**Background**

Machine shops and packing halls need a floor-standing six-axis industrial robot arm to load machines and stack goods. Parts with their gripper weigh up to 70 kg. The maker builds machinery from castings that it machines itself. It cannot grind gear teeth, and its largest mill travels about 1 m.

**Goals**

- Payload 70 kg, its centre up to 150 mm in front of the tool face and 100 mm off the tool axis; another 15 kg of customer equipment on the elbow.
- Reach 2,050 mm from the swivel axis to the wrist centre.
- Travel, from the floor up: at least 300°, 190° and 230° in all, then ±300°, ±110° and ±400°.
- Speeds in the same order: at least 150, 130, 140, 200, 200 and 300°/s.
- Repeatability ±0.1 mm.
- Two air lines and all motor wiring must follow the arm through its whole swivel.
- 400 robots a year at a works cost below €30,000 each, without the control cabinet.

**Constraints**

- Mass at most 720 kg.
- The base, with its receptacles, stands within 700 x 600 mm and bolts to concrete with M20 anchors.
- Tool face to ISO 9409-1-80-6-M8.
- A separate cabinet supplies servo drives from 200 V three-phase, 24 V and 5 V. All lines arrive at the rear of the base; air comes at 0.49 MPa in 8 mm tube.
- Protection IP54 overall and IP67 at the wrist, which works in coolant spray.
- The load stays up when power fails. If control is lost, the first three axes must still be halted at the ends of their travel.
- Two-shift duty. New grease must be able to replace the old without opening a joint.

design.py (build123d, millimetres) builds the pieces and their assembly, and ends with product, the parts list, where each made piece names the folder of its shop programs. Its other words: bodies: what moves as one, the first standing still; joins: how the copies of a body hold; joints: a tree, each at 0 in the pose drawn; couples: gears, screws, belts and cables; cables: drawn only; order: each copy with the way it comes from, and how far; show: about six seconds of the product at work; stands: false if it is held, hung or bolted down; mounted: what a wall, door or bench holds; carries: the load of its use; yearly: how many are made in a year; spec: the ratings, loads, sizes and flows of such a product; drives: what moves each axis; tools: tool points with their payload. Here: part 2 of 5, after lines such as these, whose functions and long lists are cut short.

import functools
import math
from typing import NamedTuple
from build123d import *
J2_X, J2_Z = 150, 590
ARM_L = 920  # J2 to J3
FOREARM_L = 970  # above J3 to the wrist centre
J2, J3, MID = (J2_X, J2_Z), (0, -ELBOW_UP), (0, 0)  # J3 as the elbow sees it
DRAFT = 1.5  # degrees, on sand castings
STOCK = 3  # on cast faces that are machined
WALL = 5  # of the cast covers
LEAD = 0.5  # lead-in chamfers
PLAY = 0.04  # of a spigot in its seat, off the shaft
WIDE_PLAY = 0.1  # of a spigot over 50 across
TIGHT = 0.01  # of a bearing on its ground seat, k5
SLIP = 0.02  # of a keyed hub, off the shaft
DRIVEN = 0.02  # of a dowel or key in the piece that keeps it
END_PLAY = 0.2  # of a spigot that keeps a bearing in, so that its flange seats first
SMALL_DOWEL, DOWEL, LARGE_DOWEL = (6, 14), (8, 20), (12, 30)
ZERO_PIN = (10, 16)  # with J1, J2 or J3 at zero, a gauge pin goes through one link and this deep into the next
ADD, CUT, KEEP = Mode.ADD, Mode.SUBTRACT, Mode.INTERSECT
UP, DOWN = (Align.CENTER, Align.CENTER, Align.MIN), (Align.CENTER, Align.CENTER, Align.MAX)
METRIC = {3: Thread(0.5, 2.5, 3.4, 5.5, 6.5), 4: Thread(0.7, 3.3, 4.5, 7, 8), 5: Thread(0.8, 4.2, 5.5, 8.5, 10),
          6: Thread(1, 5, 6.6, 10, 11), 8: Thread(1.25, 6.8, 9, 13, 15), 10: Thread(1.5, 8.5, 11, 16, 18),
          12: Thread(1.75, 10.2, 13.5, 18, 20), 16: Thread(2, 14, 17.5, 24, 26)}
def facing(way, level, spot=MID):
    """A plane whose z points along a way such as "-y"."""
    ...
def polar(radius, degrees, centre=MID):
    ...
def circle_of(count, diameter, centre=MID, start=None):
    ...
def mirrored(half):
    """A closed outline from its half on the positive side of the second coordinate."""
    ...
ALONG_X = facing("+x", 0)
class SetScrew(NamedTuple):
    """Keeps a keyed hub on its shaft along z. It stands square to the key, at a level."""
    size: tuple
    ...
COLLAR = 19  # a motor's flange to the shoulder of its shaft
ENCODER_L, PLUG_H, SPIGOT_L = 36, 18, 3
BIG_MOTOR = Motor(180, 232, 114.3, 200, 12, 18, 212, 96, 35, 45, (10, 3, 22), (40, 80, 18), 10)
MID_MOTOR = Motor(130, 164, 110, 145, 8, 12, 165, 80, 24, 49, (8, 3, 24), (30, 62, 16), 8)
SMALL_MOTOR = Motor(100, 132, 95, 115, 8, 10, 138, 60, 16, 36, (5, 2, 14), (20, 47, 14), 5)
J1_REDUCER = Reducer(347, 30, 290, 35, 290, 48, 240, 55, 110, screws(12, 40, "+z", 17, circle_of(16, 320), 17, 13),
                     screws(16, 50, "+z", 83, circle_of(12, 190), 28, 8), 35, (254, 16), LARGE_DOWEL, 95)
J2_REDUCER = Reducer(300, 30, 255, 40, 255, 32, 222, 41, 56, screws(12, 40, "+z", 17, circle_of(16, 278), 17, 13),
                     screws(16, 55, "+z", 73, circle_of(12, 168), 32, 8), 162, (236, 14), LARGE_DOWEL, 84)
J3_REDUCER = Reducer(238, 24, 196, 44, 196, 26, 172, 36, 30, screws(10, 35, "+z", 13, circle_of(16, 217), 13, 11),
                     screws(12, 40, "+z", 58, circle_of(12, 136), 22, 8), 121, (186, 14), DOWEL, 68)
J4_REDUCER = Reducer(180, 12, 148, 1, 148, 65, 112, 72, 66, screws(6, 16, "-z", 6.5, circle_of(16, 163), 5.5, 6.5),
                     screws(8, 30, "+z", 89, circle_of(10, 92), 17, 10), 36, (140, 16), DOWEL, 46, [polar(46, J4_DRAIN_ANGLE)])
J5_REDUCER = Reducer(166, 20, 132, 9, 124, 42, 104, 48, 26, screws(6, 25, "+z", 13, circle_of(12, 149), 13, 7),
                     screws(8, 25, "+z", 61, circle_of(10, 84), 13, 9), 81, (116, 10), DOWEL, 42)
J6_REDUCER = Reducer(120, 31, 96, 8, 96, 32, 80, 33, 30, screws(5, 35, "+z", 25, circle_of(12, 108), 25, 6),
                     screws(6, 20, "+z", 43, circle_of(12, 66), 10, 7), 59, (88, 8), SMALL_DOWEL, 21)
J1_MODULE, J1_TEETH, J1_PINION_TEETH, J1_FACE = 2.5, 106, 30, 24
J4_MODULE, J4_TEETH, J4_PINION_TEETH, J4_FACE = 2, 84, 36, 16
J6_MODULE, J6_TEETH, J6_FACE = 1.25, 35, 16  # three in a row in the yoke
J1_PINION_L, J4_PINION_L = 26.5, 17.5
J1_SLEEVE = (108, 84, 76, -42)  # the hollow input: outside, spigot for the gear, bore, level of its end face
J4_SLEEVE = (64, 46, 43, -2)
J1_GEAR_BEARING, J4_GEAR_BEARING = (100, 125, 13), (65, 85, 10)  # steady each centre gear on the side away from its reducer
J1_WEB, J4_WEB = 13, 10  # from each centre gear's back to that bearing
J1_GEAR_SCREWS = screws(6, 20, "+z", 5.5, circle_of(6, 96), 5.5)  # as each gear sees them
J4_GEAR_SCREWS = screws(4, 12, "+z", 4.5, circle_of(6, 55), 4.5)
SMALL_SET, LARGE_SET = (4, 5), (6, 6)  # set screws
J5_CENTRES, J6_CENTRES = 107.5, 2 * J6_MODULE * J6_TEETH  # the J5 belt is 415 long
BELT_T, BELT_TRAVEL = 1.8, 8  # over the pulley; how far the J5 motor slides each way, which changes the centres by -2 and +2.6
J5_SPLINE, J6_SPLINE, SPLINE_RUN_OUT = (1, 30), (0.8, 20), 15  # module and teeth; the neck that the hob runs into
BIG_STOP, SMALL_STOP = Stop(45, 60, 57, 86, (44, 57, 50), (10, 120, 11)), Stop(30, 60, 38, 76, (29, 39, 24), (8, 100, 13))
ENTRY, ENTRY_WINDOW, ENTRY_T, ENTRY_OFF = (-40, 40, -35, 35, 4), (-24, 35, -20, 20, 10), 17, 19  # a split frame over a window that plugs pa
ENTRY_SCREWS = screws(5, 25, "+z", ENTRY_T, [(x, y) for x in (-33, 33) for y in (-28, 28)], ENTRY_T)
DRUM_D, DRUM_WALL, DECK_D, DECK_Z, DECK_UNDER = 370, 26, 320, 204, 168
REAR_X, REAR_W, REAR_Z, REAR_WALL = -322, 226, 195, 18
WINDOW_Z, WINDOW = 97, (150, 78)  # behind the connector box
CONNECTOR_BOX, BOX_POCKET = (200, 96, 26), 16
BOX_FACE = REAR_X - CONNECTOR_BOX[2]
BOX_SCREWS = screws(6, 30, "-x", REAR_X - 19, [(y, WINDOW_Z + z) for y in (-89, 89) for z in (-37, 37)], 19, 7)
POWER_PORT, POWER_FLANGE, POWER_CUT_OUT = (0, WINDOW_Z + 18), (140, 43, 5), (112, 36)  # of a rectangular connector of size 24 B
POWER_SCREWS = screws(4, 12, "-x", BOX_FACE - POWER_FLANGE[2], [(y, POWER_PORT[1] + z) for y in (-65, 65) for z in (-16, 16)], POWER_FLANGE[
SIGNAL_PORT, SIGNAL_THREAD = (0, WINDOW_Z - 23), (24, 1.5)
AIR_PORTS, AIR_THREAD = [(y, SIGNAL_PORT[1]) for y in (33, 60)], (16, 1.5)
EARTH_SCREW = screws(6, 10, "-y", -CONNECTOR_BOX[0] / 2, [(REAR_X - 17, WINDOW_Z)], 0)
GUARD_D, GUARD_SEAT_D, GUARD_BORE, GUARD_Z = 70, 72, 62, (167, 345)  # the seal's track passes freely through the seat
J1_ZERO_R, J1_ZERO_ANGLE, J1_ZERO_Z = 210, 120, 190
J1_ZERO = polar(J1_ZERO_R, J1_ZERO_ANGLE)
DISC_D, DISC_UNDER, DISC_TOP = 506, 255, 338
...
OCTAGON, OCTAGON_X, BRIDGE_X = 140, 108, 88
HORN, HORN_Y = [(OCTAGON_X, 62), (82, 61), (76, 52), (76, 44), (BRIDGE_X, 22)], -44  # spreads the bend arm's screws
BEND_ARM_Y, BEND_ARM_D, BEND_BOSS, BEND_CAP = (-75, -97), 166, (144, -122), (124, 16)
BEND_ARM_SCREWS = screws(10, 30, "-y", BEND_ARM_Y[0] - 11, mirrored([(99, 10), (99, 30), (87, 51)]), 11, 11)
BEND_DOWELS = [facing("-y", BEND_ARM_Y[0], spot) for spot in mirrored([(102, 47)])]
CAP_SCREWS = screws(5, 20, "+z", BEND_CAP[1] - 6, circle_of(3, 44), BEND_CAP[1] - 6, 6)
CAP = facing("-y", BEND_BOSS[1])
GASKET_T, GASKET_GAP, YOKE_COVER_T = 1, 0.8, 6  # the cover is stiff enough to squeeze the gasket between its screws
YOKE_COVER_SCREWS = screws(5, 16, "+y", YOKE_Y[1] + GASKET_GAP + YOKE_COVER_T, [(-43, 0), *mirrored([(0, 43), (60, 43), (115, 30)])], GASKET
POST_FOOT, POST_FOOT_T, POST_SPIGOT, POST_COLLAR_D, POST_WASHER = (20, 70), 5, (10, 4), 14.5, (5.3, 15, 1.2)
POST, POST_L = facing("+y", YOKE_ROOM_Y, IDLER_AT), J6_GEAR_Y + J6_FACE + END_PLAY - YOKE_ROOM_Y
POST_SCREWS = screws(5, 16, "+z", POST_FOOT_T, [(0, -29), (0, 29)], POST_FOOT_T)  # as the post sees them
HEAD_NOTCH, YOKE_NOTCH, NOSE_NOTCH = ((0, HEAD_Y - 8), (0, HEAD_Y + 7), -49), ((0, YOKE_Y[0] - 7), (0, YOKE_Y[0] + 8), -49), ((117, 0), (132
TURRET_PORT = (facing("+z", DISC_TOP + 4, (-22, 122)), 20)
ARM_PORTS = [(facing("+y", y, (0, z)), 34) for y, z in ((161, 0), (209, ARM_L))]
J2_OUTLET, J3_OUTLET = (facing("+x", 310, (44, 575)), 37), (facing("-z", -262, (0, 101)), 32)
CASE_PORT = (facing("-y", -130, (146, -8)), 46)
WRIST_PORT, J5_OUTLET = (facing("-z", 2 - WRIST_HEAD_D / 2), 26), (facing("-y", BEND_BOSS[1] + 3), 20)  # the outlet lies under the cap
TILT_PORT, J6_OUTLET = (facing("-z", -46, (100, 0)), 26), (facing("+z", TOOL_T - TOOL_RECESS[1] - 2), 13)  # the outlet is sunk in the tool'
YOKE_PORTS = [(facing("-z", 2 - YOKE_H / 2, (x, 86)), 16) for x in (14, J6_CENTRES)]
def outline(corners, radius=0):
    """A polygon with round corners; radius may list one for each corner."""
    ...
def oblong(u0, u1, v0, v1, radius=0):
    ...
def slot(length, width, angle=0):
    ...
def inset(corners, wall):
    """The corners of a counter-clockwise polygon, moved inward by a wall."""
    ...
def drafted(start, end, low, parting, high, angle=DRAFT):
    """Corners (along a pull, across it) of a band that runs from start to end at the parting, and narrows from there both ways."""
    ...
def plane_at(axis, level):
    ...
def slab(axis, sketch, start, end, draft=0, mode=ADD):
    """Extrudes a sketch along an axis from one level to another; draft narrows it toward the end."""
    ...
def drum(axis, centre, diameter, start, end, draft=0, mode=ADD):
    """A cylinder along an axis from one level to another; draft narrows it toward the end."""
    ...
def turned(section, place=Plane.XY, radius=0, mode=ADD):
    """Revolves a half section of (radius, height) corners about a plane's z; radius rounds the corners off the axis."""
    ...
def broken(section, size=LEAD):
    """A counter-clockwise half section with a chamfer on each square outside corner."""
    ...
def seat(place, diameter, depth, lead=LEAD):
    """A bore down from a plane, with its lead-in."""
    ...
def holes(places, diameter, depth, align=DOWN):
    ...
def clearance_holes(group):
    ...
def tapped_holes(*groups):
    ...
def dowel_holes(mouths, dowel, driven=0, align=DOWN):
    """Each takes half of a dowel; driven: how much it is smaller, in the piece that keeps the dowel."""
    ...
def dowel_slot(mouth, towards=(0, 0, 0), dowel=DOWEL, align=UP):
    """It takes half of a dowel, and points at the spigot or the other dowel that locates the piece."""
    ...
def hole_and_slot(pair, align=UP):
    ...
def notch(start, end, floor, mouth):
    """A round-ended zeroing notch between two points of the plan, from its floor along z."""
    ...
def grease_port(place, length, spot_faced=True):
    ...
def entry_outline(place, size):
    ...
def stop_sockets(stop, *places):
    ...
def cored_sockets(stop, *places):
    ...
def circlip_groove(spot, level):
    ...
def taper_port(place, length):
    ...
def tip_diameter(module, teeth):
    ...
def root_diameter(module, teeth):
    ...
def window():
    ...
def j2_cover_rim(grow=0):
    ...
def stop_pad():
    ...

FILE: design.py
@functools.cache
def cast_turret():
    near, far = BARREL_Y[0] + 2, BARREL_Y[1] + STOCK
    with BuildPart() as turret:
        r = DISC_D / 2
        turned([(0, DISC_UNDER - STOCK), (218, DISC_UNDER - STOCK), (222, DISC_UNDER + 3), (r, DISC_UNDER + 3), (r - 2, DISC_TOP), (0, DISC_TOP)])
        with BuildPart(mode=CUT):  # the rim slopes away in front
            turned([(r + 1, 282), (r + 1, DISC_TOP), (206, DISC_TOP)])
            split(bisect_by=Plane.YZ.offset(122))
        slab("z", outline(HOOD, 22), PLATFORM_Z - 15, PLATFORM_Z + STOCK)
        slab("z", oblong(-260, -150, -152, 152, 8), DISC_UNDER + 3, PLATFORM_Z - 10)
        for side in (1, -1):  # two blocks and a bar on each side of the rim
            x0, x1, y0, y1 = RIM_BLOCK
            for end in (1, -1):
                slab("z", oblong(end * x0, end * x1, side * y0, side * y1, 3), RIM_BLOCK_Z, DISC_TOP)
            slab("z", oblong(-90, 90, side * 225, side * 275), 298, 318)
        slab("z", stop_pad(), DISC_UNDER - STOCK, DISC_TOP)  # gusset under the boss on the front
        drum("y", J2, BARREL_D, near, far)
        slab("y", outline([(-20, DISC_TOP - 8), (250, DISC_TOP - 8), (250, 466), (303, 560), (303, 600), (-20, 600)], 6), near, CHEEK_Y)
        slab("y", j2_cover_rim(2), near, BARREL_Y[0] - STOCK)
        slab("y", oblong(14, 242, 690, J2_Z + BARREL_D / 2 + 2, 3), -42, -2)  # rib across the barrel
        slab("y", oblong(270, 310, 502, 592, 3), 10, CHEEK_Y)
        for stop in J2_STOPS:
            drum("y", (stop.origin.X, stop.origin.Z), BIG_STOP.boss, far, 0, 5)
        with Locations(Plane((232, 0, 438), z_dir=(0.82, 0, -0.57))):  # boss on the front
            Cone(42, 29, 76, align=UP)
        with BuildPart():
            slab("z", oblong(-60, 0, TUNNEL[0] - TUNNEL_LAND, TUNNEL[1] + TUNNEL_LAND), DISC_TOP - 5, TUNNEL[2] + TUNNEL_LAND)
            split(bisect_by=TUNNEL_FACE)
        drum("z", tuple(TURRET_PORT[0].origin)[:2], 26, DISC_TOP - 5, TURRET_PORT[0].origin.Z)
        with BuildPart(mode=CUT):  # the cored room under the barrel
            slab("y", outline([(-2, PLATFORM_Z + 5), (232, PLATFORM_Z + 5), (232, 540), (-2, 540)], 14), near + 18, far - 26)
            drum("y", J2, BARREL_D - 12, J2_WALL_Y[0] - STOCK, far, mode=CUT)
            slab("y", oblong(4, 84, 340, 600), near, near + 58, mode=CUT)
            for stop in J2_STOPS:
                drum("y", (stop.origin.X, stop.origin.Z), BIG_STOP.boss, far, 0, 5, CUT)
            slab("y", entry_outline(TURRET_ENTRY, ENTRY_WINDOW), far - 30, far)
            drum("y", J2, BARREL_BORE, near - 10, J2_WALL_Y[0] - STOCK)
            slab("z", oblong(-60, 4, TUNNEL[0] + 6, TUNNEL[1], 4), PLATFORM_Z + 5, TUNNEL[2])
            slab("y", oblong(DUCT_X[0] + 12, DUCT_X[1] - 12, DUCT_Z + 26, 520, 10), near - 10, near + 30)
        for screw in J2_COVER_SCREWS.mouths[:2]:  # ears in the mouth of the barrel
            drum("y", (screw.origin.X, screw.origin.Z), 24, BARREL_Y[0] - STOCK, near + 24)
        slab("y", outline([(12, 388), (40, 362), (72, 362), (72, 462), (12, 520)], 5), near - 2, near + 46, 3, CUT)
        drum("y", J2, J2_REDUCER.pilot - 2 * STOCK, J2_WALL_Y[1] + STOCK, far, mode=CUT)
        drum("y", J2, BIG_MOTOR.pilot - 2 * STOCK, J2_WALL_Y[0] - 10, far, mode=CUT)
        drum("z", MID, GEAR_ROOM_D, DISC_UNDER - STOCK, GEAR_ROOM_Z, mode=CUT)
        drum("z", MID, J1_GEAR_BEARING[0] + 2 * STOCK + 1, GEAR_ROOM_Z, J1_BOSS_Z[0] - STOCK, DRAFT)
        drum("z", MID, J1_SLEEVE[2], DISC_UNDER, PLATFORM_Z + 10, mode=CUT)
        drum("z", J1_MOTOR_AT, BIG_MOTOR.pilot - 2 * STOCK, PILOT_Z + STOCK, PLATFORM_Z + 10, mode=CUT)
        drum("z", J1_MOTOR_AT, 30, PILOT_Z - 12, PLATFORM_Z, mode=CUT)
        cored_sockets(BIG_STOP, J1_STOP, *J2_STOPS)
        with BuildPart(mode=CUT):  # the rim is hollow from below
            turned([(190, DISC_UNDER - 9), (192, 312), (200, 312), (230, 282), (232, DISC_UNDER - 9)])
            for solid in (oblong(-r, -100, -112, 112), stop_pad(), Pos(J1_ZERO) * slot(50, 28, J1_ZERO_ANGLE)):
                slab("z", solid, DISC_UNDER - 9, DISC_TOP, mode=CUT)
    return turret.part


def make_turret():
    with BuildPart() as turret:
        add(cast_turret())
        split(bisect_by=Plane.XY.offset(DISC_UNDER))
        seat(J1_SEAT, J1_REDUCER.pilot, J1_REDUCER.pilot_l + 3, 1)
        r, (end, root) = (J1_GEAR_BEARING[0] - SLIP) / 2, J1_BOSS_Z
        turned([(0, end - 2 * STOCK), (r + 9, end - 2 * STOCK), (r + 9, root), (r, root), (r, end + LEAD), (r - LEAD, end), (0, end)], mode=CUT)
        seat(facing("-z", end), J1_SEAL[1], J1_SEAL[2])
        slab("z", oblong(-400, -52, -220, 140), PLATFORM_Z, PLATFORM_Z + STOCK + 1, mode=CUT)
        seat(facing("+z", PLATFORM_Z, J1_MOTOR_AT), BIG_MOTOR.pilot, PLATFORM_Z - PILOT_Z)
        slab("y", oblong(-50, 330, 370, 760), BARREL_Y[1], BARREL_Y[1] + STOCK, mode=CUT)
        seat(J2_SEAT, J2_REDUCER.pilot, BARREL_Y[1] - J2_WALL_Y[1], 1)
        drum("y", J2, BIG_MOTOR.pilot, J2_WALL_Y[0] - STOCK, J2_WALL_Y[1], mode=CUT)
        slab("y", Pos(J2) * oblong(*(-J2_MOTOR_SEAT / 2, J2_MOTOR_SEAT / 2) * 2, 40), J2_WALL_Y[0] - STOCK, J2_WALL_Y[0], mode=CUT)
        slab("y", oblong(0, 300, DUCT_Z - 10, 750), BARREL_Y[0], BARREL_Y[0] - STOCK, mode=CUT)
        tapped_holes(J1_REDUCER.case_screws.moved(J1_SEAT), J2_REDUCER.case_screws.moved(J2_SEAT), J1_MOTOR_SCREWS, J2_MOTOR_SCREWS,
                     J2_COVER_SCREWS, BLOCK_SCREWS.moved(TURRET_BLOCK), STANDOFFS.moved(TURRET_BOARD), TURRET_CLIP_SCREW, ENTRY_SCREWS.moved(TURRET_ENTRY), TURRET_EYE)
        holes([facing("+z", DISC_TOP, spot) for spot in FIXTURE_HOLES], FIXTURE_HOLE_D, DISC_TOP - DISC_UNDER)
        stop_sockets(BIG_STOP, J1_STOP, *J2_STOPS)
        holes([facing("+z", DISC_TOP, J1_ZERO)], ZERO_PIN[0], DISC_TOP - DISC_UNDER)
        holes([Pos(J2_X, 0, J2_Z) * facing("+y", CHEEK_Y, J2_ZERO).location], *ZERO_PIN)
        clearance_holes(HOOD_SCREWS)
        for port in (TURRET_PORT, J2_OUTLET):
            grease_port(*port, spot_faced=False)
    return turret.part


@functools.cache
def hood_outside():
    rim = PLATFORM_Z - STOCK
    with BuildPart() as form:
        slab("z", outline(HOOD, 22), rim, HOOD_TOP - HOOD_BAND, 1)
        slab("z", outline(inset(HOOD, 5.5), 16), HOOD_TOP - HOOD_BAND, HOOD_TOP, 1)  # the band round the top steps in
        chamfer(form.edges().group_by(Axis.Z)[-1], 2)
        with BuildPart():
            slab("y", outline(RIDGE, RIDGE_RADII), *RIDGE_Y)
            slab("z", oblong(-293, -133, *RIDGE_Y), HOOD_TOP - WALL, 680, 2, KEEP)
        slab("z", oblong(*RIDGE_TAIL, 3), HOOD_TOP - WALL, RIDGE_TAIL_Z, 2)
        slab("z", oblong(*RIDGE_STEP, 3), HOOD_TOP - WALL, RIDGE_STEP_Z, 2)
        slab("z", oblong(-201, -145, -204, -196, 2), rim, 378, 1)
    return form.part


@functools.cache
def cast_hood():
    rim = PLATFORM_Z - STOCK
    with BuildPart() as hood:
        add(hood_outside())
        with BuildPart(mode=CUT) as room:
            slab("z", outline(inset(HOOD, WALL + 1), 16), rim, HOOD_TOP - WALL - 1, 1)
            fillet(room.edges().group_by(Axis.Z)[-1], 6)
            slab("y", outline(inset(RIDGE, WALL), RIDGE_ROOM_RADII), RIDGE_Y[0] + WALL + 2, RIDGE_Y[1] - WALL - 2)
            x0, x1, y0, y1 = RIDGE_TAIL
            slab("z", oblong(x0 + WALL + 1, x1 - WALL - 1, y0 - WALL, y1 - WALL - 1, 3), HOOD_TOP - 2 * WALL, RIDGE_TAIL_Z - WALL - 1, 2)
            for screw in HOOD_SCREWS.mouths:  # bosses that take the screws
                drum("z", tuple(screw.origin)[:2], 22, rim, rim + 28, mode=CUT)
        slab("z", oblong(-70, -40, TUNNEL[0], TUNNEL[1], 3), rim, TUNNEL[2], mode=CUT)
    return hood.part


def make_hood():
    with BuildPart() as hood:
        add(cast_hood())
        split(bisect_by=Plane.XY.offset(PLATFORM_Z))
        tapped_holes(HOOD_SCREWS)
    return hood.part


def j2_cover_form(wall):
    """The outside of the J2 cover, or with a wall the room in it."""
    rim = BARREL_Y[0] + STOCK
    with BuildPart() as form:
        r, tip = J2_COVER_D / 2 - 1.6 * wall, -J2_COVER_TIP[1] - wall
        turned([(0, -rim), (r + 0.3, -rim), (r, -rim + 11), (J2_COVER_TIP[0] / 2 - wall / 2, tip), (0, tip)], facing("-y", 0, J2))
        with BuildPart():
            slab("x", outline(inset(DUCT, wall), DUCT_ROOM_RADII if wall else DUCT_RADII), *DUCT_X)
            top = math.sqrt((J2_COVER_D / 2) ** 2 - 25 ** 2) + J2_Z - 3 - wall
            side = [(DUCT_X[0] + wall, DUCT_Z + wall), (DUCT_X[1] - wall, DUCT_Z + wall), (DUCT_X[1] - wall, top - 12), (J2_X, top + 2), (DUCT_X[0] + wall, top - 20)]
            slab("y", outline(side, 6), rim, -310, DRAFT, KEEP)
    return form.part


@functools.cache
def cast_j2_cover():
    with BuildPart() as cover:
        add(j2_cover_form(0))
        with BuildPart(mode=CUT):
            add(j2_cover_form(WALL + 1))
            for screw in J2_COVER_SCREWS.mouths:
                drum("y", (screw.origin.X, screw.origin.Z), 26, -260, BARREL_Y[0] + STOCK, DRAFT, CUT)
    return cover.part


def make_j2_cover():
    with BuildPart() as cover:
        add(cast_j2_cover())
        split(bisect_by=plane_at("y", BARREL_Y[0]))
        clearance_holes(J2_COVER_SCREWS)
    return cover.part


# ================================================================ lower arm
def arm_side(wall):
    with BuildSketch() as side:
        add(outline(inset(ARM_SIDE, wall)))
        fillet(side.vertices().filter_by(lambda v: 30 < v.Y < 840), 30)
        with Locations((0, 0), (0, ARM_L)):
            Circle(HEAD_D / 2 - wall)
    return side.sketch


def arm_form(wall):
    """The beam's outside, or with a wall the room in it. Its sides lean in from the parting."""
    with BuildPart() as form:
        side = arm_side(wall)
        slab("y", side, PARTING_Y, 340, DRAFT)
        if not wall:
            slab("y", side, PARTING_Y, ARM_Y, DRAFT)
        back = [(OUTER_Y - wall, -200), *[(y - 1.05 * wall, z) for y, z in ARM_BACK], (OUTER_Y - wall, ARM_L + 200), (400, ARM_L + 200), (400, -200)]
        slab("x", outline(back, 40), -200, 200, mode=CUT)
    return form.part


def head_sector(inner, outer, start, end):
    """A piece of a ring round J3, between two angles."""
    centre = (0, ARM_L)
    with BuildSketch() as sector:
        with Locations(centre):
            Circle(outer)
            Circle(inner, mode=CUT)
        Polygon(centre, polar(2 * outer, start, centre), polar(2 * outer, end, centre), align=None, mode=KEEP)
        fillet(sector.vertices(), 3)
    return sector.sketch


@functools.cache
def arm_outside():
    with BuildPart() as arm:
        add(arm_form(0))
        slab("y", outline(HUB_PLATE, 6), PARTING_Y, HUB_Y, DRAFT)
        slab("y", outline(HUB_ARC, 8), PARTING_Y, ARC_Y, DRAFT)
        slab("y", Pos(J2_ZERO) * oblong(-20, 15, -20, 18, 4), PARTING_Y, HUB_Y - 2, DRAFT)  # block for the zeroing pin
        drum("y", MID, HUB_D + 2, PARTING_Y, COLLAR_Y - COLLAR_STOCK, DRAFT)
        slab("y", outline(STOP_LUG, 10), PARTING_Y, COLLAR_Y - COLLAR_STOCK, DRAFT)
        (inner, outer), (tip, back) = J3_LUG_R, J3_LUG_Y
        for angles in J3_LUG_ANGLES:
            slab("y", head_sector(inner, outer, *angles), PARTING_Y, tip, DRAFT)
            for end in (ARM_Y, back):
                slab("y", head_sector(inner - 10, outer, *angles), PARTING_Y, end, DRAFT)
        slab("y", oblong(*ARM_PAD, 4), ARM_Y + 2, ARM_Y - ARM_PAD_T, 5)
        for x, _, z in (eye.origin for eye in ARM_EYES.mouths):
            slab("y", oblong(x - 15, x + STOCK + 1, z - EYE_PAD[0] / 2, z + EYE_PAD[0] / 2, 3), PARTING_Y, PARTING_Y + EYE_PAD[1], DRAFT)
        for z in (0, ARM_L):
            drum("y", (0, z), ARM_COVER_D + 2, OUTER_Y - 4, SEAT_Y + STOCK, 3)
        for spot, y in CLIP_PADS:
            drum("y", spot, CLIP_PAD_D, y - 8, y + STOCK, 5)
        for reducer, place, face in ((J2_REDUCER, ARM_J2, COLLAR_Y - COLLAR_STOCK), (J3_REDUCER, ARM_J3, ARM_Y)):
            floor = place.origin.Y + reducer.out_z
            drum("y", (0, place.origin.Z), reducer.out - 2 * STOCK, face, floor - STOCK, 3, CUT)
            drum("y", (0, place.origin.Z), reducer.out / 2 + 12, face, floor + 3, 3, CUT)
    return arm.part


@functools.cache
def arm_core():
    with BuildPart() as core:
        add(arm_form(ARM_WALL))
        with Locations(SCOOP[:3]):
            Sphere(SCOOP[3] + ARM_WALL, mode=CUT)
        drum("y", MID, HEAD_D - 2 * ARM_WALL - 6, ARM_Y + ARM_WALL + 2, ARM_PORTS[0][0].origin.Y, DRAFT)
        slab("y", oblong(-84, 62, 70, 196, 24), PARTING_Y + 2, ARM_PORTS[0][0].origin.Y, DRAFT)
        hollow = [side + way * PAD_HOLLOW_INSET for side, way in zip(ARM_PAD, (1, -1, 1, -1))]
        slab("y", oblong(*hollow, 6), PARTING_Y + 2, PARTING_Y - ARM_PAD_T, 5)
        drum("y", (0, ARM_L), HEAD_D, ARM_Y, ARM_PORTS[1][0].origin.Y, mode=CUT)
        for z in (0, ARM_L):
            turned([(POCKET_D / 2, OUTER_Y - 24), (HEAD_D / 2, OUTER_Y - 24), (HEAD_D / 2, OUTER_Y), (POCKET_D / 2, OUTER_Y)], facing("+y", 0, (0, z)), mode=CUT)
            drum("y", (0, z), POCKET_D, OUTER_Y - 30, SEAT_Y + 40)
        for x, y, z in (screw.origin for screw in CLIP_SCREWS.mouths):
            drum("y", (x, z), CLIP_BOSS[0], y, y - CLIP_BOSS[1], mode=CUT)
        for x, y, z in (eye.origin for eye in ARM_EYES.mouths):
            drum("x", (y, z), EYE_BOSS[0], x, x - EYE_BOSS[1], 3, CUT)
        drum("y", ARM_J3_ZERO, 28, ARM_Y, ARM_Y + ZERO_PIN[1] + 10, 5, CUT)
    return core.part


def make_lower_arm():
    with BuildPart() as arm:
        add(arm_outside())
        add(arm_core(), mode=CUT)
        with Locations(SCOOP[:3]):
            Sphere(SCOOP[3], mode=CUT)
        split(bisect_by=facing("+y", COLLAR_Y))
        for reducer, place, face in ((J2_REDUCER, ARM_J2, COLLAR_Y), (J3_REDUCER, ARM_J3, ARM_Y)):
            seat(facing("-y", face, (0, place.origin.Z)), reducer.out, place.origin.Y + reducer.out_z - face)
            clearance_holes(reducer.out_screws.moved(place))
            dowel_slot(reducer.dowel_mouth(place), place.origin, reducer.dowel)
        r, depth = FIXTURE_SINK[0] / 2, FIXTURE_SINK[1]
        for mouth in J3_REDUCER.out_screws.moved(ARM_J3).mouths[::2]:
            turned([(0, 0), (r, 0), (r, depth), (0, depth + 0.6 * r)], mouth, mode=CUT)
        for place in ARM_COVERS:
            holes([place], ARM_COVER_D + 6, STOCK, UP)
            tapped_holes(COVER_SCREWS.moved(place))
        for spot, y in CLIP_PADS:
            drum("y", spot, CLIP_PAD_D + 8, y, y + STOCK, mode=CUT)
        holes(ARM_EYES.mouths, 2 * EYE_PAD[1], 2 * STOCK, UP)
        tapped_holes(CLIP_SCREWS, ARM_EYES)
        holes([facing("-y", COLLAR_Y, J2_ZERO)], ZERO_PIN[0], PARTING_Y - COLLAR_Y)
        holes([facing("-y", ARM_Y, ARM_J3_ZERO)], *ZERO_PIN)
        for port in ARM_PORTS:
            grease_port(*port, spot_faced=False)
    return arm.part


# ================================================================ elbow
def elbow_form(wall):
    """The box's outside, or with a wall the room in it."""
    with BuildPart() as form:
        slab("x", outline(inset(ELBOW_SECTION, wall), 10 - wall / 2), BACK_X - STOCK + 2 * wall, FRONT_X + STOCK - 2 * wall)
        roof = STEP_Z - 2 * wall / 3
        step = [(BACK_X - 20, roof), (-56 + wall / 3, roof), (-14 + wall / 3, TOP_Z - wall), (60, TOP_Z - wall), (60, 250), (BACK_X - 20, 250)]
        slab("y", outline(step, 16), NEAR_Y - 5, FAR_Y + 5, mode=CUT)
        drum("y", J3, J3_DRUM_D - 2 * wall, NEAR_Y + wall, 36 - wall)
    return form.part


def j3_stop_boss():
    """A round nose about the socket, whose flanks widen into the drum."""
    nose, flank = SMALL_STOP.boss / 2, math.radians(J3_STOP_FLANK)
    foot, apex = J3_REDUCER.pilot / 2, J3_STOP_R + nose / math.sin(flank)
    half = (apex - foot) * math.tan(flank)
    with BuildSketch() as boss:
        Polygon((foot, -half), (apex, 0), (foot, half), align=None)
        fillet(boss.vertices().sort_by(Axis.X)[-1], nose)
    return Pos(J3) * Rot(0, 0, J3_STOP_ANGLE) * boss.sketch

@functools.cache
def cast_elbow_housing():
    far = J3_SEAT.origin.Y + STOCK
    with BuildPart() as elbow:
        add(elbow_form(0))
        drum("y", J3, J3_REDUCER.flange, 30, far)
        drum("y", J3, J3_DRUM_D - 4, NEAR_Y + 2, J3_FLANGE_Y - STOCK)
        slab("y", oblong(-2, 34, -268, -245, 3), -160, J3_FLANGE_Y - STOCK)
        slab("y", outline(NAME_PAD, 3), -110, NAME_PAD_Y)
        drum("z", tuple(J3_OUTLET[0].origin)[:2], 22, J3_OUTLET[0].origin.Z, -240)
        slab("y", Pos(J3_ZERO) * oblong(-16, 16, -16, 30, 12), 120, far)  # lug for the zeroing pin
        slab("y", j3_stop_boss(), J3_STOP.origin.Y - SMALL_STOP.socket - 26, J3_STOP.origin.Y)
        for x, y in TOP_PADS:
            pad = [(PAD[0] / 2, 0), (PAD[0] / 2 - 4, PAD[1] / 2), (4 - PAD[0] / 2, PAD[1] / 2), (-PAD[0] / 2, 0), (4 - PAD[0] / 2, -PAD[1] / 2), (PAD[0] / 2 - 4, -PAD[1] / 2)]
            slab("z", Pos(x, y) * outline(pad, 7), TOP_Z - 3, PAD_Z)
        with BuildPart(mode=CUT):  # the cored room
            add(elbow_form(ELBOW_WALL))
            slab("y", outline(inset(NAME_PAD, ELBOW_WALL + 1), 6), -110, NAME_PAD_Y + ELBOW_WALL)
            drum("y", J3, J3_REDUCER.flange - 2 * ELBOW_WALL - 4, 0, far)
            slab("x", outline(FRONT_OPENING, 6), 80, FRONT_X + 10)
            slab("x", outline(REAR_OPENING, 8), BACK_X - 10, -80)
            slab("y", oblong(100, 130, -150, -86), NEAR_Y, FAR_Y, mode=CUT)  # sill under the gear plate
            drum("y", J3, J3_REDUCER.flange - 2, 84, far, mode=CUT)
            slab("y", oblong(-130, 130, -270, -66), J3_WALL_Y[0] - STOCK, J3_WALL_Y[1], mode=CUT)
            drum("y", J3, 72, J3_WALL_Y[1], 90, mode=CUT)
            drum("y", J3, MID_MOTOR.pilot + 16, J3_WALL_Y[1], J3_WALL_Y[1] + 10, mode=CUT)
            for screw in PLATE_SCREWS.mouths:
                drum("x", tuple(screw.origin)[1:], 22, FRONT_X - 32, FRONT_X + 10, mode=CUT)
            for screw in REAR_SCREWS.mouths:
                drum("x", tuple(screw.origin)[1:], 20, BACK_X + 26, BACK_X - 10, mode=CUT)
            for dowel in PLATE_DOWELS:
                drum("x", tuple(dowel.origin)[1:], 18, FRONT_X - 20, FRONT_X + 10, mode=CUT)
            slab("y", entry_outline(ELBOW_ENTRY, ENTRY), FAR_Y - 2 * ELBOW_WALL, FAR_Y, mode=CUT)
            for x, y, z in (screw.origin for screw in BLOCK_SCREWS.moved(ELBOW_BLOCK).mouths):  # lugs for the block
                slab("x", oblong(y - 10, FAR_Y, z - 9, z + 9, 4), x - STOCK, x + 15, mode=CUT)
            x, y, z = ELBOW_BOARD.origin  # web for the board
            slab("x", oblong(y - BOARD[0] / 2 - 2, y + BOARD[0] / 2 + 2, z - BOARD[1] / 2 - 2, STEP_Z, 4), x - 2, x + 10, mode=CUT)
            drum("y", J3, J3_BORE, J3_FLANGE_Y - 10, NEAR_Y + 20)
            slab("y", oblong(-24, 24, -100, -40, 8), J3_FLANGE_Y - 10, NEAR_Y + 20)
        drum("y", J3, 52, J3_WALL_Y[0] - 10, 70, mode=CUT)  # grease tunnel round the input gear
        drum("y", J3, J3_INPUT_BEARING[1] - 5, 70, far, mode=CUT)
        drum("y", J3, MID_MOTOR.pilot - 2 * STOCK, J3_WALL_Y[0] - 10, J3_WALL_Y[0] + 3, mode=CUT)
        drum("y", J3, J3_REDUCER.pilot - 2 * STOCK, J3_FLOOR_Y, far, mode=CUT)
        cored_sockets(SMALL_STOP, J3_STOP)
    return elbow.part


def make_elbow_housing():
    with BuildPart() as elbow:
        add(cast_elbow_housing())
        slab("x", oblong(J3_FLANGE_Y - 10, FAR_Y + 20, SILL_Z, 220), FRONT_X, FRONT_X + 20, mode=CUT)
        slab("x", oblong(NEAR_Y - 10, FAR_Y + 20, BACK_SECTION[0][1] - 1, 220), BACK_X, BACK_X - 20, mode=CUT)
        split(bisect_by=J3_SEAT, keep=Keep.BOTTOM)
        split(bisect_by=facing("+y", J3_FLANGE_Y))
        seat(J3_SEAT, J3_REDUCER.pilot, J3_REDUCER.pilot_l + 2, 1)
        drum("y", J3, MID_MOTOR.corner + 4, J3_WALL_Y[0], J3_WALL_Y[0] - STOCK, mode=CUT)
        drum("y", J3, MID_MOTOR.pilot, J3_WALL_Y[0], J3_WALL_Y[0] + 6, mode=CUT)
        seat(facing("+y", J3_FLOOR_Y, J3), J3_INPUT_BEARING[1] - TIGHT, J3_FLOOR_Y - J3_CIRCLIP_Y + J3_INPUT_BEARING[2])
        circlip_groove(J3, J3_CIRCLIP_Y)
        stop_sockets(SMALL_STOP, J3_STOP)
        taper_port(JACK_PORT, ELBOW_WALL + 1)
        holes([facing("+y", J3_SEAT.origin.Y, J3_ZERO)], ZERO_PIN[0], 30)
        slab("y", entry_outline(ELBOW_ENTRY, ENTRY_WINDOW), FAR_Y, FRONT_OPENING[1][0] - 1, mode=CUT)
        holes([facing("+y", FAR_Y, spot) for spot in HOSE_HOLES], BUSH_D, ELBOW_WALL + 1)
        slab("x", oblong(*BLOCK_SEAT), ELBOW_BLOCK.origin.X, ELBOW_BLOCK.origin.X - 2 * STOCK, mode=CUT)
        holes(STANDOFFS.moved(ELBOW_BOARD).mouths, STANDOFF_SEAT_D, STOCK, UP)
        grease_port(*J3_OUTLET, spot_faced=False)
        tapped_holes(J3_REDUCER.case_screws.moved(J3_SEAT), J3_MOTOR_SCREWS, J3_COVER_SCREWS, PLATE_SCREWS, REAR_SCREWS, PAD_HOLES,
                     BLOCK_SCREWS.moved(ELBOW_BLOCK), STANDOFFS.moved(ELBOW_BOARD), ENTRY_SCREWS.moved(ELBOW_ENTRY))
        hole_and_slot(PLATE_DOWELS, DOWN)
    return elbow.part


def j3_cover_form(wall):
    """The outside of the J3 cover, or with a wall the room in it."""
    rim, end = J3_FLANGE_Y + STOCK, J3_FLANGE_Y - J3_COVER_L + wall
    with BuildPart() as form:
        turned([(0, -rim), (J3_COVER_D[0] / 2 - wall, -rim), (J3_COVER_D[0] / 2 - 10 - wall, 48 - rim), (J3_COVER_D[1] / 2 - wall, -end), (0, -end)], facing("-y", 0, J3))
        slab("y", Pos(J3) * outline(inset([(-44, 0), (58, 0), (58, 88), (36, 109), (-44, 106)], wall), 14 - wall), rim, end, 4)
        slab("y", Pos(J3) * oblong(-104 + wall, 0, -42 + wall, 40 - wall, 14 - wall), rim, end, 5)
    return form.part


@functools.cache
def cast_j3_cover():
    with BuildPart() as cover:
        add(j3_cover_form(0))
        for angle in (45, 135, 225, 315):
            slab("y", Pos(J3) * Rot(0, 0, angle) * oblong(75, 113, -10, 10, 9), J3_FLANGE_Y + STOCK, J3_FLANGE_Y - 8, 3)
        add(j3_cover_form(WALL), mode=CUT)
    return cover.part


def make_j3_cover():
    with BuildPart() as cover:
        add(cast_j3_cover())
        split(bisect_by=plane_at("y", J3_FLANGE_Y))
        clearance_holes(J3_COVER_SCREWS)
    return cover.part


@functools.cache
def cast_rear_cover():
    rim, end = BACK_X + STOCK, BACK_X - REAR_COVER_L
    with BuildPart() as cover:
        slab("x", outline(BACK_SECTION, 10), rim, end, 2)
        fillet(cover.edges().group_by(Axis.X)[0], 7)
        slab("x", oblong(-45, 42, 120, STEP_Z + 12, 3), rim, end + 5, 2)  # pad on top
        with BuildPart(mode=CUT) as room:
            slab("x", outline(inset(BACK_SECTION, WALL + 1), 5), rim, end + WALL + 1, 2)
            fillet(room.edges().group_by(Axis.X)[0], 3)
            for screw in REAR_SCREWS.mouths:
                drum("x", tuple(screw.origin)[1:], 26, end, rim, 2, CUT)
    return cover.part


def make_rear_cover():
    with BuildPart() as cover:
        add(cast_rear_cover())
        split(bisect_by=plane_at("x", BACK_X), keep=Keep.BOTTOM)
        clearance_holes(REAR_SCREWS)
    return cover.part


@functools.cache
def cast_gear_case():
    back = PLATE_X - STOCK
    with BuildPart() as case:
        sections = []
        for x, flare in ((back, 1), (PLATE_X + 4, 0.98), (PLATE_X + 6, 0.56), (PLATE_X + 11, 0.25), (PLATE_X + 18, 0.07), (PLATE_X + 27, 0), (CASE_X, 0)):
            drafted = inset(CASE_FRONT, (x - CASE_X) * math.tan(math.radians(DRAFT)))
            sections.append(plane_at("x", x) * outline([(y + flare * dy, z + flare * dz) for (y, z), (dy, dz) in zip(drafted, CASE_FLARE)], 14))
        loft(sections, ruled=True)
        drum("x", MID, 180, CASE_X - 2, RING_X, 2)
        drum("x", MID, 162, RING_X - 2, COLLAR_X + STOCK, DRAFT)
        slab("x", oblong(-133, -100, -24, 9, 6), back, CASE_X - 2, 2)  # boss of the grease nipple
        slab("x", outline([(-140, -58), (-118, -96), (-70, -118), (-50, -90), (-100, -36)], 8), back, CASE_X - 14, 8)
        drum("x", J4_MOTOR_AT, J4_PINION_ROOM_D + 3, back, J4_ROOM_X, 3, CUT)
        drum("x", J4_MOTOR_AT, 32, back, J4_ROOM_X + 8, 3, CUT)
        drum("x", MID, J4_REDUCER.flange - 2, back, J4_SEAT.origin.X + J4_REDUCER.flange_t - STOCK, 2, CUT)
        drum("x", MID, J4_REDUCER.nose - 2, back, COLLAR_X + STOCK, 2, CUT)
    return case.part


def make_gear_case():
    with BuildPart() as case:
        add(cast_gear_case())
        split(bisect_by=plane_at("x", PLATE_X))
        split(bisect_by=plane_at("x", COLLAR_X), keep=Keep.BOTTOM)
        shoulder = J4_SEAT.origin.X + J4_REDUCER.flange_t
        drum("x", MID, J4_REDUCER.flange + 2, PLATE_X, shoulder, mode=CUT)
        seat(facing("-x", shoulder), J4_REDUCER.nose, COLLAR_X - shoulder)
        tapped_holes(J4_REDUCER.case_screws.moved(J4_SEAT))
        clearance_holes(CASE_SCREWS)
        hole_and_slot(CASE_DOWELS)
        notch(*COLLAR_NOTCH, -COLLAR_X)
        grease_port(*CASE_PORT)
    return case.part


# ================================================================ forearm and wrist castings
@functools.cache
def forearm_outside():
    start, end = HUB_X[1] - ROOT_SPIGOT[1] - STOCK, JOINT_X + NECK_SPIGOT_L + STOCK
    with BuildPart() as forearm:
        turned([(0, ROOT_X), *FOREARM_SIDE, (0, FOREARM_SIDE[-1][1])], facing("+x", 0), 20)
        r, step = ROOT_STEP
        turned([(0, start - 3), (ROOT_D / 2, start - 3), (ROOT_D / 2, ROOT_X + 2), (r, ROOT_X + 6), (r, step), (50, step + 5), (0, step + 5)], facing("+x", 0))
        turned([(0, 778), (42, 778), (JOINT_D / 2, JOINT_BACK[1] - 2), (JOINT_D / 2, end + 3), (0, end + 3)], facing("+x", 0))
        slab("z", outline([(start - 2.5, 0), (start, -90), (end, -90), (end + 2.5, 0), (end, 90), (start, 90)]), -90, 90, mode=KEEP)
        for x, length in FOREARM_PADS:
            slab("y", Pos(x, 0) * slot(length + 2, 40), -38, PAD_Y, 3)
        slab("y", oblong(*FOREARM_LUG, 2), -5, FOREARM_LUG_Y, 2)
    return forearm.part


@functools.cache
def forearm_core():
    with BuildPart() as core:
        first, last = FOREARM_BORE[0], FOREARM_BORE[-1]
        turned([(0, first[1] - 50), (first[0], first[1] - 45), *FOREARM_BORE[1:-1], (last[0], last[1] + 45), (0, last[1] + 50)], facing("+x", 0))
    return core.part


def make_forearm():
    with BuildPart() as forearm:
        add(forearm_outside())
        add(forearm_core(), mode=CUT)
        for way, face, diameter, length in (("-x", HUB_X[1], ROOT_SPIGOT[0], ROOT_SPIGOT[1] - END_PLAY), ("+x", JOINT_X, NECK_BEARING[1], NECK_SPIGOT_L - END_PLAY)):
            r = (diameter - WIDE_PLAY) / 2
            turned([(r, 0), (100, 0), (100, 20), (0, 20), (0, length), (r - LEAD, length), (r, length - LEAD)], facing(way, face), mode=CUT)
        for way, (r, back) in (("+x", (ROOT_STEP[0] + 0.5, ROOT_X)), ("-x", JOINT_BACK)):
            turned([(r, 0), (JOINT_D, 0), (JOINT_D, 10), (r, 10)], facing(way, back), mode=CUT)
        drum("x", MID, ROOT_BORE[0], HUB_X[0], ROOT_BORE[1], mode=CUT)
        for mouth in (ROOT_DOWEL, JOINT_DOWEL):
            dowel_slot(mouth)
        clearance_holes(ROOT_SCREWS)
        clearance_holes(JOINT_SCREWS)
        tapped_holes(FOREARM_HOLES)
    return forearm.part


@functools.cache
def wrist_outside():
    """Parted at z = 0, through both of its axes."""
    with BuildPart() as body:
        with BuildPart():
            turned([(0, NECK_X - 5), (JOINT_D / 2, NECK_X - 5), *NECK_SIDE, (0, 0)], facing("+x", 0), 8)
            slab("y", outline([(x, z) for z, x in drafted(NECK_X - 4.5, 10, -90, 0, 90)]), -90, 90, mode=KEEP)
        for diameter, start, end in ((BEND_FLANGE_D, BEND_FLANGE_Y[0] - 5, BEND_FLANGE_Y[1] + 1), (WRIST_HEAD_D, BEND_FLANGE_Y[1] - 5, HEAD_Y + 4),
                                     (TRACK_BORE + 2 * STOCK, HEAD_Y, TRUNNION_Y + 4)):
            with BuildPart():
                drum("y", MID, diameter, start - 1, end + 1)
                slab("x", outline([(y, z) for z, y in drafted(start, end, -90, 0, 90)]), -90, 90, mode=KEEP)
    return body.part


@functools.cache
def wrist_core():
    neck, seat_r, way = (d / 2 - STOCK for d in (NECK_WAY[0], J5_REDUCER.pilot, MITRE_PASS))
    flange = BEND_FLANGE_Y[0]
    with BuildPart() as core:  # with a print at each of its three ends
        turned([(0, NECK_X - 42), (neck, NECK_X - 40), (neck, PINION_ROOM[0][1] - 1), *PINION_ROOM, (0, -17)], facing("+x", 0))
        turned([(0, flange - 33), (seat_r, flange - 30), (seat_r, flange + 6), (34, flange + 7), (34, 21), (way, 22), (way, TRUNNION_Y + 30), (0, TRUNNION_Y + 31)], facing("+y", 0))
    return core.part


def cross_shaft_bore(spot, mouth, floor):
    """Seats the two bearings of a cross shaft behind a circlip, and lets its gear pass."""
    seat(facing("+y", mouth, spot), CROSS_BEARING[1], mouth - MITRE_BACK)
    drum("y", spot, MITRE_PASS, mouth, floor, mode=CUT)
    circlip_groove(spot, CROSS_Y + CROSS_BEARING[2])


def make_wrist_body():
    with BuildPart() as body:
        add(wrist_outside())
        add(wrist_core(), mode=CUT)
        split(bisect_by=plane_at("x", NECK_X))
        holes([J5_SEAT], BEND_FLANGE_D + 2, 2 * STOCK, UP)
        seat(facing("-x", NECK_X), NECK_BEARING[1], NECK_SEAT_X - NECK_X)
        drum("x", MID, NECK_WAY[0], NECK_X, NECK_WAY[1], mode=CUT)
        seat(J5_SEAT, J5_REDUCER.pilot, J5_REDUCER.pilot_l + 1)
        r, step, rim, end = (YOKE_BEARING[0] - SLIP) / 2, (TRACK_BORE + TRACK_TIGHT) / 2, WRIST_HEAD_D / 2 + 1, HEAD_Y + TRACK_L - LEAD
        turned([(r, end), (step - LEAD, end), (step, end - LEAD), (step, HEAD_Y), (rim, HEAD_Y), (rim, 80), (0, 80),
                (0, TRUNNION_Y), (r - LEAD, TRUNNION_Y), (r, TRUNNION_Y - LEAD)], facing("+y", 0), mode=CUT)
        cross_shaft_bore(MID, TRUNNION_Y, 20)
        tapped_holes(J5_REDUCER.case_screws.moved(J5_SEAT), JOINT_SCREWS.seen_from(Plane(origin=(FOREARM_L, 0, 0))))
        dowel_holes([JOINT_DOWEL.offset(FOREARM_L)], DOWEL, DRIVEN)
        notch(*HEAD_NOTCH, -WRIST_HEAD_D)
        grease_port(*WRIST_PORT)
    return body.part


def yoke_outline(front):
    with BuildSketch() as flat:
        add(oblong(0, front, -YOKE_H / 2, YOKE_H / 2))
        fillet(flat.vertices().group_by(Axis.X)[-1], 8)
        Circle(YOKE_H / 2)
    return flat.sketch


def yoke_room():
    return oblong(*YOKE_ROOM)


def bullet(x, diameter, end):
    """A circle that runs on along x to an end, widening by a degree a side."""
    tangent = polar(diameter / 2, 91, (x, 0))
    with BuildSketch() as flat:
        with Locations((x, 0)):
            Circle(diameter / 2)
        Polygon(*mirrored([(end, tangent[1] + (end - tangent[0]) * math.tan(math.radians(1))), tangent]), align=None)
    return flat.sketch


@functools.cache
def cast_tilt_housing():
    """Parted at the back of the octagon, and drawn along x."""
    front, joint, (inner, outer) = J6_SEAT.origin.X - 1, BEND_ARM_Y[0] - STOCK, YOKE_Y
    with BuildPart() as tilt:
        slab("x", outline(circle_of(8, OCTAGON / math.cos(math.pi / 8)), 6), OCTAGON_X, J6_SEAT.origin.X + STOCK, 1)
        for side, start, end in ((outline(mirrored([(front, 50), (OCTAGON_X, 57), (BRIDGE_X, 44)])), joint, inner),
                                 (outline(mirrored([(front, 50), *HORN])), joint, HORN_Y), (bullet(J6_CENTRES, BULLET_D, BRIDGE_X + 2), -25, inner),
                                 (bullet(0, YOKE_H, OCTAGON_X) + outline(mirrored([(front, YOKE_H / 2), (OCTAGON_X, YOKE_H / 2 + 1.5)])), inner - 5, outer + 5)):
            with BuildPart():
                slab("y", side, start - 1, end + 1)
                slab("z", outline(drafted(start, end, -YOKE_H, OCTAGON_X, front + 1, 1)), -OCTAGON, OCTAGON, mode=KEEP)
    return tilt.part


def make_tilt_housing():
    inner, outer = YOKE_Y
    with BuildPart() as tilt:
        add(cast_tilt_housing())
        split(bisect_by=J6_SEAT, keep=Keep.BOTTOM)
        split(bisect_by=facing("+y", BEND_ARM_Y[0]))
        split(bisect_by=facing("-y", outer))
        slab("y", yoke_room(), YOKE_ROOM_Y, outer, mode=CUT)
        drum("y", MID, YOKE_FACE_D, inner - 2 * STOCK, inner, mode=CUT)
        seat(facing("-y", inner), YOKE_SEAL[1], YOKE_SEAL[2])
        seat(facing("-y", inner + YOKE_SEAL[2]), YOKE_BEARING[1] - 2 * TIGHT, YOKE_SHOULDER_Y - inner - YOKE_SEAL[2])
        drum("y", MID, YOKE_RELIEF[0], inner, YOKE_SHOULDER_Y + YOKE_RELIEF[1], mode=CUT)
        drum("y", MID, YOKE_WAY_D, inner, outer, mode=CUT)
        cross_shaft_bore((J6_CENTRES, 0), YOKE_ROOM_Y, MITRE_TIP - 4)
        seat(POST, *POST_SPIGOT)
        seat(J6_SEAT, J6_REDUCER.pilot, J6_REDUCER.pilot_l + 1)
        drum("x", MID, *MITRE_ROOM, J6_SEAT.origin.X, mode=CUT)
        tapped_holes(J6_REDUCER.case_screws.moved(J6_SEAT), BEND_ARM_SCREWS, YOKE_COVER_SCREWS, POST_SCREWS.moved(POST))
        dowel_holes(BEND_DOWELS, DOWEL, DRIVEN)
        for place in (YOKE_NOTCH, NOSE_NOTCH):
            notch(*place, -OCTAGON)
        for port in (TILT_PORT, *YOKE_PORTS):
            grease_port(*port)
    return tilt.part


# ================================================================ milled and sheet pieces
def panel(size, radius):
    return oblong(-size[0] / 2, size[0] / 2, -size[1] / 2, size[1] / 2, radius)


def power_cut_out():
    return Pos(POWER_PORT) * panel(POWER_CUT_OUT, 4.5)


def make_connector_box():
    w, h, depth = CONNECTOR_BOX
    with BuildPart() as box:
        slab("x", oblong(-w / 2, w / 2, WINDOW_Z - h / 2, WINDOW_Z + h / 2, 4), REAR_X, REAR_X - depth)
        slab("x", window(), REAR_X, REAR_X - BOX_POCKET, mode=CUT)
        clearance_holes(BOX_SCREWS)
        slab("x", power_cut_out(), REAR_X, BOX_FACE, mode=CUT)
        for spots, thread in (([SIGNAL_PORT], SIGNAL_THREAD), (AIR_PORTS, AIR_THREAD)):
            holes([facing("-x", BOX_FACE, spot) for spot in spots], thread[0], depth)
        tapped_holes(POWER_SCREWS, EARTH_SCREW)
    return box.part


def gear_plate_outline():
    return outline([(y, max(z, SILL_Z + 1)) for y, z in inset(ELBOW_SECTION, -1)], 8)


def gear_plate_dowels():
    return [facing("+x", PLATE_X, tuple(dowel.origin)[1:]) for dowel in PLATE_DOWELS + CASE_DOWELS + BLOCK_DOWELS]


def make_gear_plate():
    with BuildPart() as plate:
        slab("x", gear_plate_outline(), FRONT_X, PLATE_X)
        drum("x", MID, BOSS_SHOULDER[0], PLATE_X, BOSS_SHOULDER[1])
        turned(stepped([(0, FRONT_X, BOSS_X)], [(J4_GEAR_BEARING[0] - SLIP, FRONT_X, BOSS_X)]), ALONG_X)
        seat(facing("-x", FRONT_X, J4_MOTOR_AT), SMALL_MOTOR.pilot, PLATE_X - FRONT_X)
        seat(facing("+x", BOSS_X), J5_REAR_BEARING[1] - TIGHT, BOSS_X - REAR_BEARING_X)
        drum("x", MID, J5_REAR_BEARING[1] - 4, FRONT_X, PLATE_X, mode=CUT)
        clearance_holes(PLATE_SCREWS)
        tapped_holes(J4_MOTOR_SCREWS, MOTOR_BLOCK_SCREWS, CASE_SCREWS, BRACKET_SCREWS)
        holes(gear_plate_dowels(), DOWEL[0] - DRIVEN, PLATE_X - FRONT_X)
    return plate.part


def belt_room():
    with BuildSketch() as flat:
        add(outline([MID, *[(J5_MOTOR_AT[0], J5_MOTOR_AT[1] + side * BELT_TRAVEL) for side in (1, -1)]]))
        offset(amount=BELT_ROOM_D / 2)
        add(GAUGE * Pos(GAUGE_WAY[0] / 2, 0) * slot(*GAUGE_WAY))
    return flat.sketch


def slide_room():
    return oblong(NEAR_Y - 11, BLOCK_STEP_Y, -80, JACK_LUG_Z[0], 11)


def make_motor_block():
    with BuildPart() as block:
        slab("x", outline(MOTOR_BLOCK, 11), MOTOR_PLATE_X, FRONT_X)
        slab("x", slide_room(), MOTOR_PLATE_X, SLIDE_X, mode=CUT)
        slab("x", belt_room(), SLIDE_X, FRONT_X, mode=CUT)
        seat(facing("-x", MOTOR_PLATE_X), SMALL_MOTOR.pilot, SPIGOT_L + 1)
        drum("x", MID, COUPLING_WAY_D, MOTOR_PLATE_X, SLIDE_X, mode=CUT)
        drum("x", GAUGE_WINDOW_AT, GAUGE_WINDOW[1], MOTOR_PLATE_X, SLIDE_X, mode=CUT)
        clearance_holes(MOTOR_BLOCK_SCREWS)
        clearance_holes(JACK_SCREW._replace(grip=JACK_LUG_Z[1] - JACK_LUG_Z[0]))
        tapped_holes(J6_MOTOR_SCREWS, SLIDE_SCREWS)
        hole_and_slot(BLOCK_DOWELS)
    return block.part

def make_motor_plate():
    with BuildPart() as plate:
        slab("x", outline(MOTOR_PLATE, 6), MOTOR_PLATE_X, SLIDE_X)
        seat(facing("-x", MOTOR_PLATE_X, J5_MOTOR_AT), SMALL_MOTOR.pilot, SPIGOT_L + 1)
        drum("x", J5_MOTOR_AT, MOTOR_WAY_D, MOTOR_PLATE_X, SLIDE_X, mode=CUT)
        width = METRIC[SLIDE_SCREWS.size].clearance
        for screw in SLIDE_SCREWS.seats:
            slab("x", Pos(tuple(screw.origin)[1:]) * slot(width + 2 * BELT_TRAVEL, width, 90), MOTOR_PLATE_X, SLIDE_X, mode=CUT)
        tapped_holes(J5_MOTOR_SCREWS, JACK_THREAD)
    return plate.part


def bend_arm_outline():
    with BuildSketch() as flat:
        Circle(BEND_ARM_D / 2)
        Polygon(*mirrored([(OCTAGON_X + 2, 57), polar(BEND_ARM_D / 2, 76)]), align=None)
        fillet(flat.vertices().group_by(Axis.X)[-1], 5)
    return flat.sketch


def make_bend_arm():
    carrier = J5_SEAT.origin.Y - J5_REDUCER.out_z
    with BuildPart() as arm:
        slab("y", bend_arm_outline(), *BEND_ARM_Y)
        drum("y", MID, BEND_BOSS[0], BEND_ARM_Y[1], BEND_BOSS[1])
        drum("y", MID, J5_REDUCER.nose + 4, BEND_ARM_Y[0], carrier + 4, mode=CUT)
        seat(facing("+y", carrier + 4), J5_REDUCER.out, 4)
        clearance_holes(J5_REDUCER.out_screws.moved(J5_SEAT))
        clearance_holes(BEND_ARM_SCREWS)
        tapped_holes(CAP_SCREWS.moved(CAP))
        hole_and_slot(BEND_DOWELS)
        dowel_slot(J5_REDUCER.dowel_mouth(J5_SEAT))
        grease_port(*J5_OUTLET)
    return arm.part


def make_arm_cover():
    with BuildPart() as cover:
        Cylinder(ARM_COVER_D / 2, ARM_COVER_T, align=UP)
        clearance_holes(COVER_SCREWS)
    return cover.part


def yoke_cover_outline(window=False):
    with BuildSketch() as flat:
        add(yoke_outline(J6_SEAT.origin.X - 1))
        with Locations(*[(screw.origin.X, screw.origin.Z) for screw in YOKE_COVER_SCREWS.seats]):
            Circle(METRIC[YOKE_COVER_SCREWS.size].clearance / 2, mode=CUT)
        if window:
            add(yoke_room(), mode=CUT)
    return flat.sketch


def make_yoke_cover():
    with BuildPart() as cover:
        extrude(yoke_cover_outline(), YOKE_COVER_T, (0, 0, 1))
    return cover.part


def make_yoke_gasket():
    with BuildPart() as gasket:
        extrude(yoke_cover_outline(window=True), GASKET_T, (0, 0, 1))
    return gasket.part


def hood_seal_outline():
    (near, far, roof), land = TUNNEL, TUNNEL_LAND
    top = roof - DISC_TOP
    return outline([(near - land, 0), (near, 0), (near, top), (far, top), (far, 0), (far + land, 0), (far + land, top + land), (near - land, top + land)])


def make_hood_seal():
    with BuildPart() as seal:
        extrude(hood_seal_outline(), FOAM_T, (0, 0, 1))
    return seal.part


def make_air_bracket():
    t, top, (near, far) = BRACKET_T, BRACKET_Z + BRACKET_T, BRACKET_Y
    with BuildPart() as bracket:
        with BuildSketch(plane_at("x", BRACKET_X[0])) as section:
            Polygon((near, top), (near, BRACKET_Z), (far - t, BRACKET_Z), (far - t, top - 4 * t), (far, top - 4 * t), (far, top), align=None)
            fillet(section.vertices().filter_by(lambda v: abs(v.X - far) + abs(v.Y - top) < 0.1), 2 * t)
            fillet(section.vertices().filter_by(lambda v: abs(v.X - far + t) + abs(v.Y - BRACKET_Z) < 0.1), t)
        extrude(amount=BRACKET_X[1] - BRACKET_X[0], dir=(1, 0, 0))
        slab("y", outline([(x, top - depth) for x, depth in [(BRACKET_X[0], 3 * t), (BRACKET_X[1], 3 * t), *BRACKET_FLANGE]]), far - t, far)
        clearance_holes(BRACKET_SCREWS)
        holes([facing("+z", top, spot) for spot in AIR_OUTLETS], BULKHEAD_D + 0.5, t)
    return bracket.part


def make_encoder_board():
    with BuildPart() as board:
        Box(*BOARD, BOARD_T, align=UP)
        holes([facing("+z", BOARD_T, spot) for spot in BOARD_HOLES], 3.2, BOARD_T)
        holes([Pos(CELL_AT) * facing("+z", BOARD_T, spot).location for spot in CELL_PEGS], 2.64, BOARD_T)
    return board.part


# ================================================================ turned pieces, as half sections of (radius, z)
def stepped(bores, outsides):
    """A half section from its bores and outsides, each (diameter, from, to) in rising order."""
    corners = [(d / 2, z) for d, *ends in outsides for z in ends] + [(d / 2, z) for d, *ends in bores[::-1] for z in ends[::-1]]
    return broken(corners)


def make_ring(bore, outside, start, end):
    with BuildPart() as ring:
        turned([(bore / 2, start), (outside / 2, start), (outside / 2, end), (bore / 2, end)])
    return ring.part


def gear_blank(module, teeth, face, bore):
    return stepped([(bore, 0, face)], [(tip_diameter(module, teeth), 0, face)])


def centre_gear_blank(module, teeth, face, bore, bearing, web, fixing, hub=0):
    """Its recess takes a bearing's outer ring on a shoulder, and below that the screws' heads; a hub lengthens the bearing's seat."""
    outside = bearing[1]
    return stepped([(bore, 0, fixing.grip), (outside - 6, fixing.grip, web), (outside - TIGHT, web, face + hub)],
                   [(tip_diameter(module, teeth), 0, face), *([(outside + 15, face, face + hub)] if hub else [])])


def spline_end(size, tip, end, cone):
    """The outsides of a spline that ends in a cone, which leads it in; tip and end are its two levels."""
    toward = math.copysign(1, end - tip)
    outsides = [(root_diameter(*size) - 3, tip), (tip_diameter(*size), tip + toward * cone, end), (root_diameter(*size) - 0.5, end, end + toward * SPLINE_RUN_OUT)]
    return outsides if toward > 0 else [(d, *ends[::-1]) for d, *ends in outsides[::-1]]


HUB_BEARING_X = HUB_X[1] - ROOT_SPIGOT[1] - J5_HUB_BEARING[2]
HUB_FACE_X, PULLEY_X = J4_SEAT.origin.X + J4_REDUCER.out_z, MOTOR_PLATE_X + COLLAR
J5_SPLINE_X = (TUBE_X[0] + 2, TUBE_X[0] + TUBE_SPLINE_L + 4)
BIG_MITRE_BACK = -NECK_SEAT_X - 1
REAR_BEARING_Z = -NECK_X - NECK_SPIGOT_L - NECK_BEARING[2]  # the wrist's shafts are measured from its centre
J5_TAIL_Z, J6_TAIL_Z = -NECK_X + 33, -NECK_X + 61
NECK_SEAL_Z, INNER_BEARING_Z = REAR_BEARING_Z - 1 - NECK_SEAL[2], J5_TAIL_Z - INNER_SEAL[2] - 1 - INNER_BEARING[2]
J5_PULLEY_SET, J5_PINION_SET, J5_BEVEL_SET = SetScrew(LARGE_SET, J5_REAR_BEARING[0], 52, 32.7), SetScrew(LARGE_SET, 28, 42, 46), SetScrew(LARGE_SET, 15, 36, 35)
TUBE_SETS = [SetScrew(LARGE_SET, TAIL_D - PLAY + SLIP, TUBE_D, TUBE_X[1] - inward) for inward in (6, 16)]
COUPLING_L = 21  # of each half
MOTOR_COUPLING_SET = SetScrew(SMALL_SET, SMALL_MOTOR.shaft, 27, 8.5)
WRIST_COUPLING_SETS = [SetScrew(SMALL_SET, J6_SHAFT_D, 24, level * COUPLING_L) for level in (0.5, 1.5)]
SMALL_MITRE_SET = SetScrew(SMALL_SET, J6_SHAFT_D, 24, 27)
GUARD_SECTION = stepped([(GUARD_BORE, *GUARD_Z)], [(GUARD_SEAT_D + 5, GUARD_Z[0], GUARD_Z[0] + 5), (GUARD_SEAT_D + 9 * TIGHT, GUARD_Z[0] + 5, DECK_Z - 8),
                                                   (GUARD_D, DECK_Z - 4, GUARD_Z[1] - 5), (GUARD_D - 3, GUARD_Z[1])])
J1_GEAR_SECTION = centre_gear_blank(J1_MODULE, J1_TEETH, J1_FACE, J1_SLEEVE[1], J1_GEAR_BEARING, J1_WEB, J1_GEAR_SCREWS)
J4_GEAR_SECTION = centre_gear_blank(J4_MODULE, J4_TEETH, J4_FACE, J4_SLEEVE[1], J4_GEAR_BEARING, J4_WEB, J4_GEAR_SCREWS, 4)
J1_PINION_SECTION = gear_blank(J1_MODULE, J1_PINION_TEETH, J1_PINION_L, BIG_MOTOR.shaft + SLIP)
J4_PINION_SECTION = gear_blank(J4_MODULE, J4_PINION_TEETH, J4_PINION_L, SMALL_MOTOR.shaft + SLIP)
J6_GEAR_SECTION = gear_blank(J6_MODULE, J6_TEETH, J6_FACE, J6_SHAFT_D)
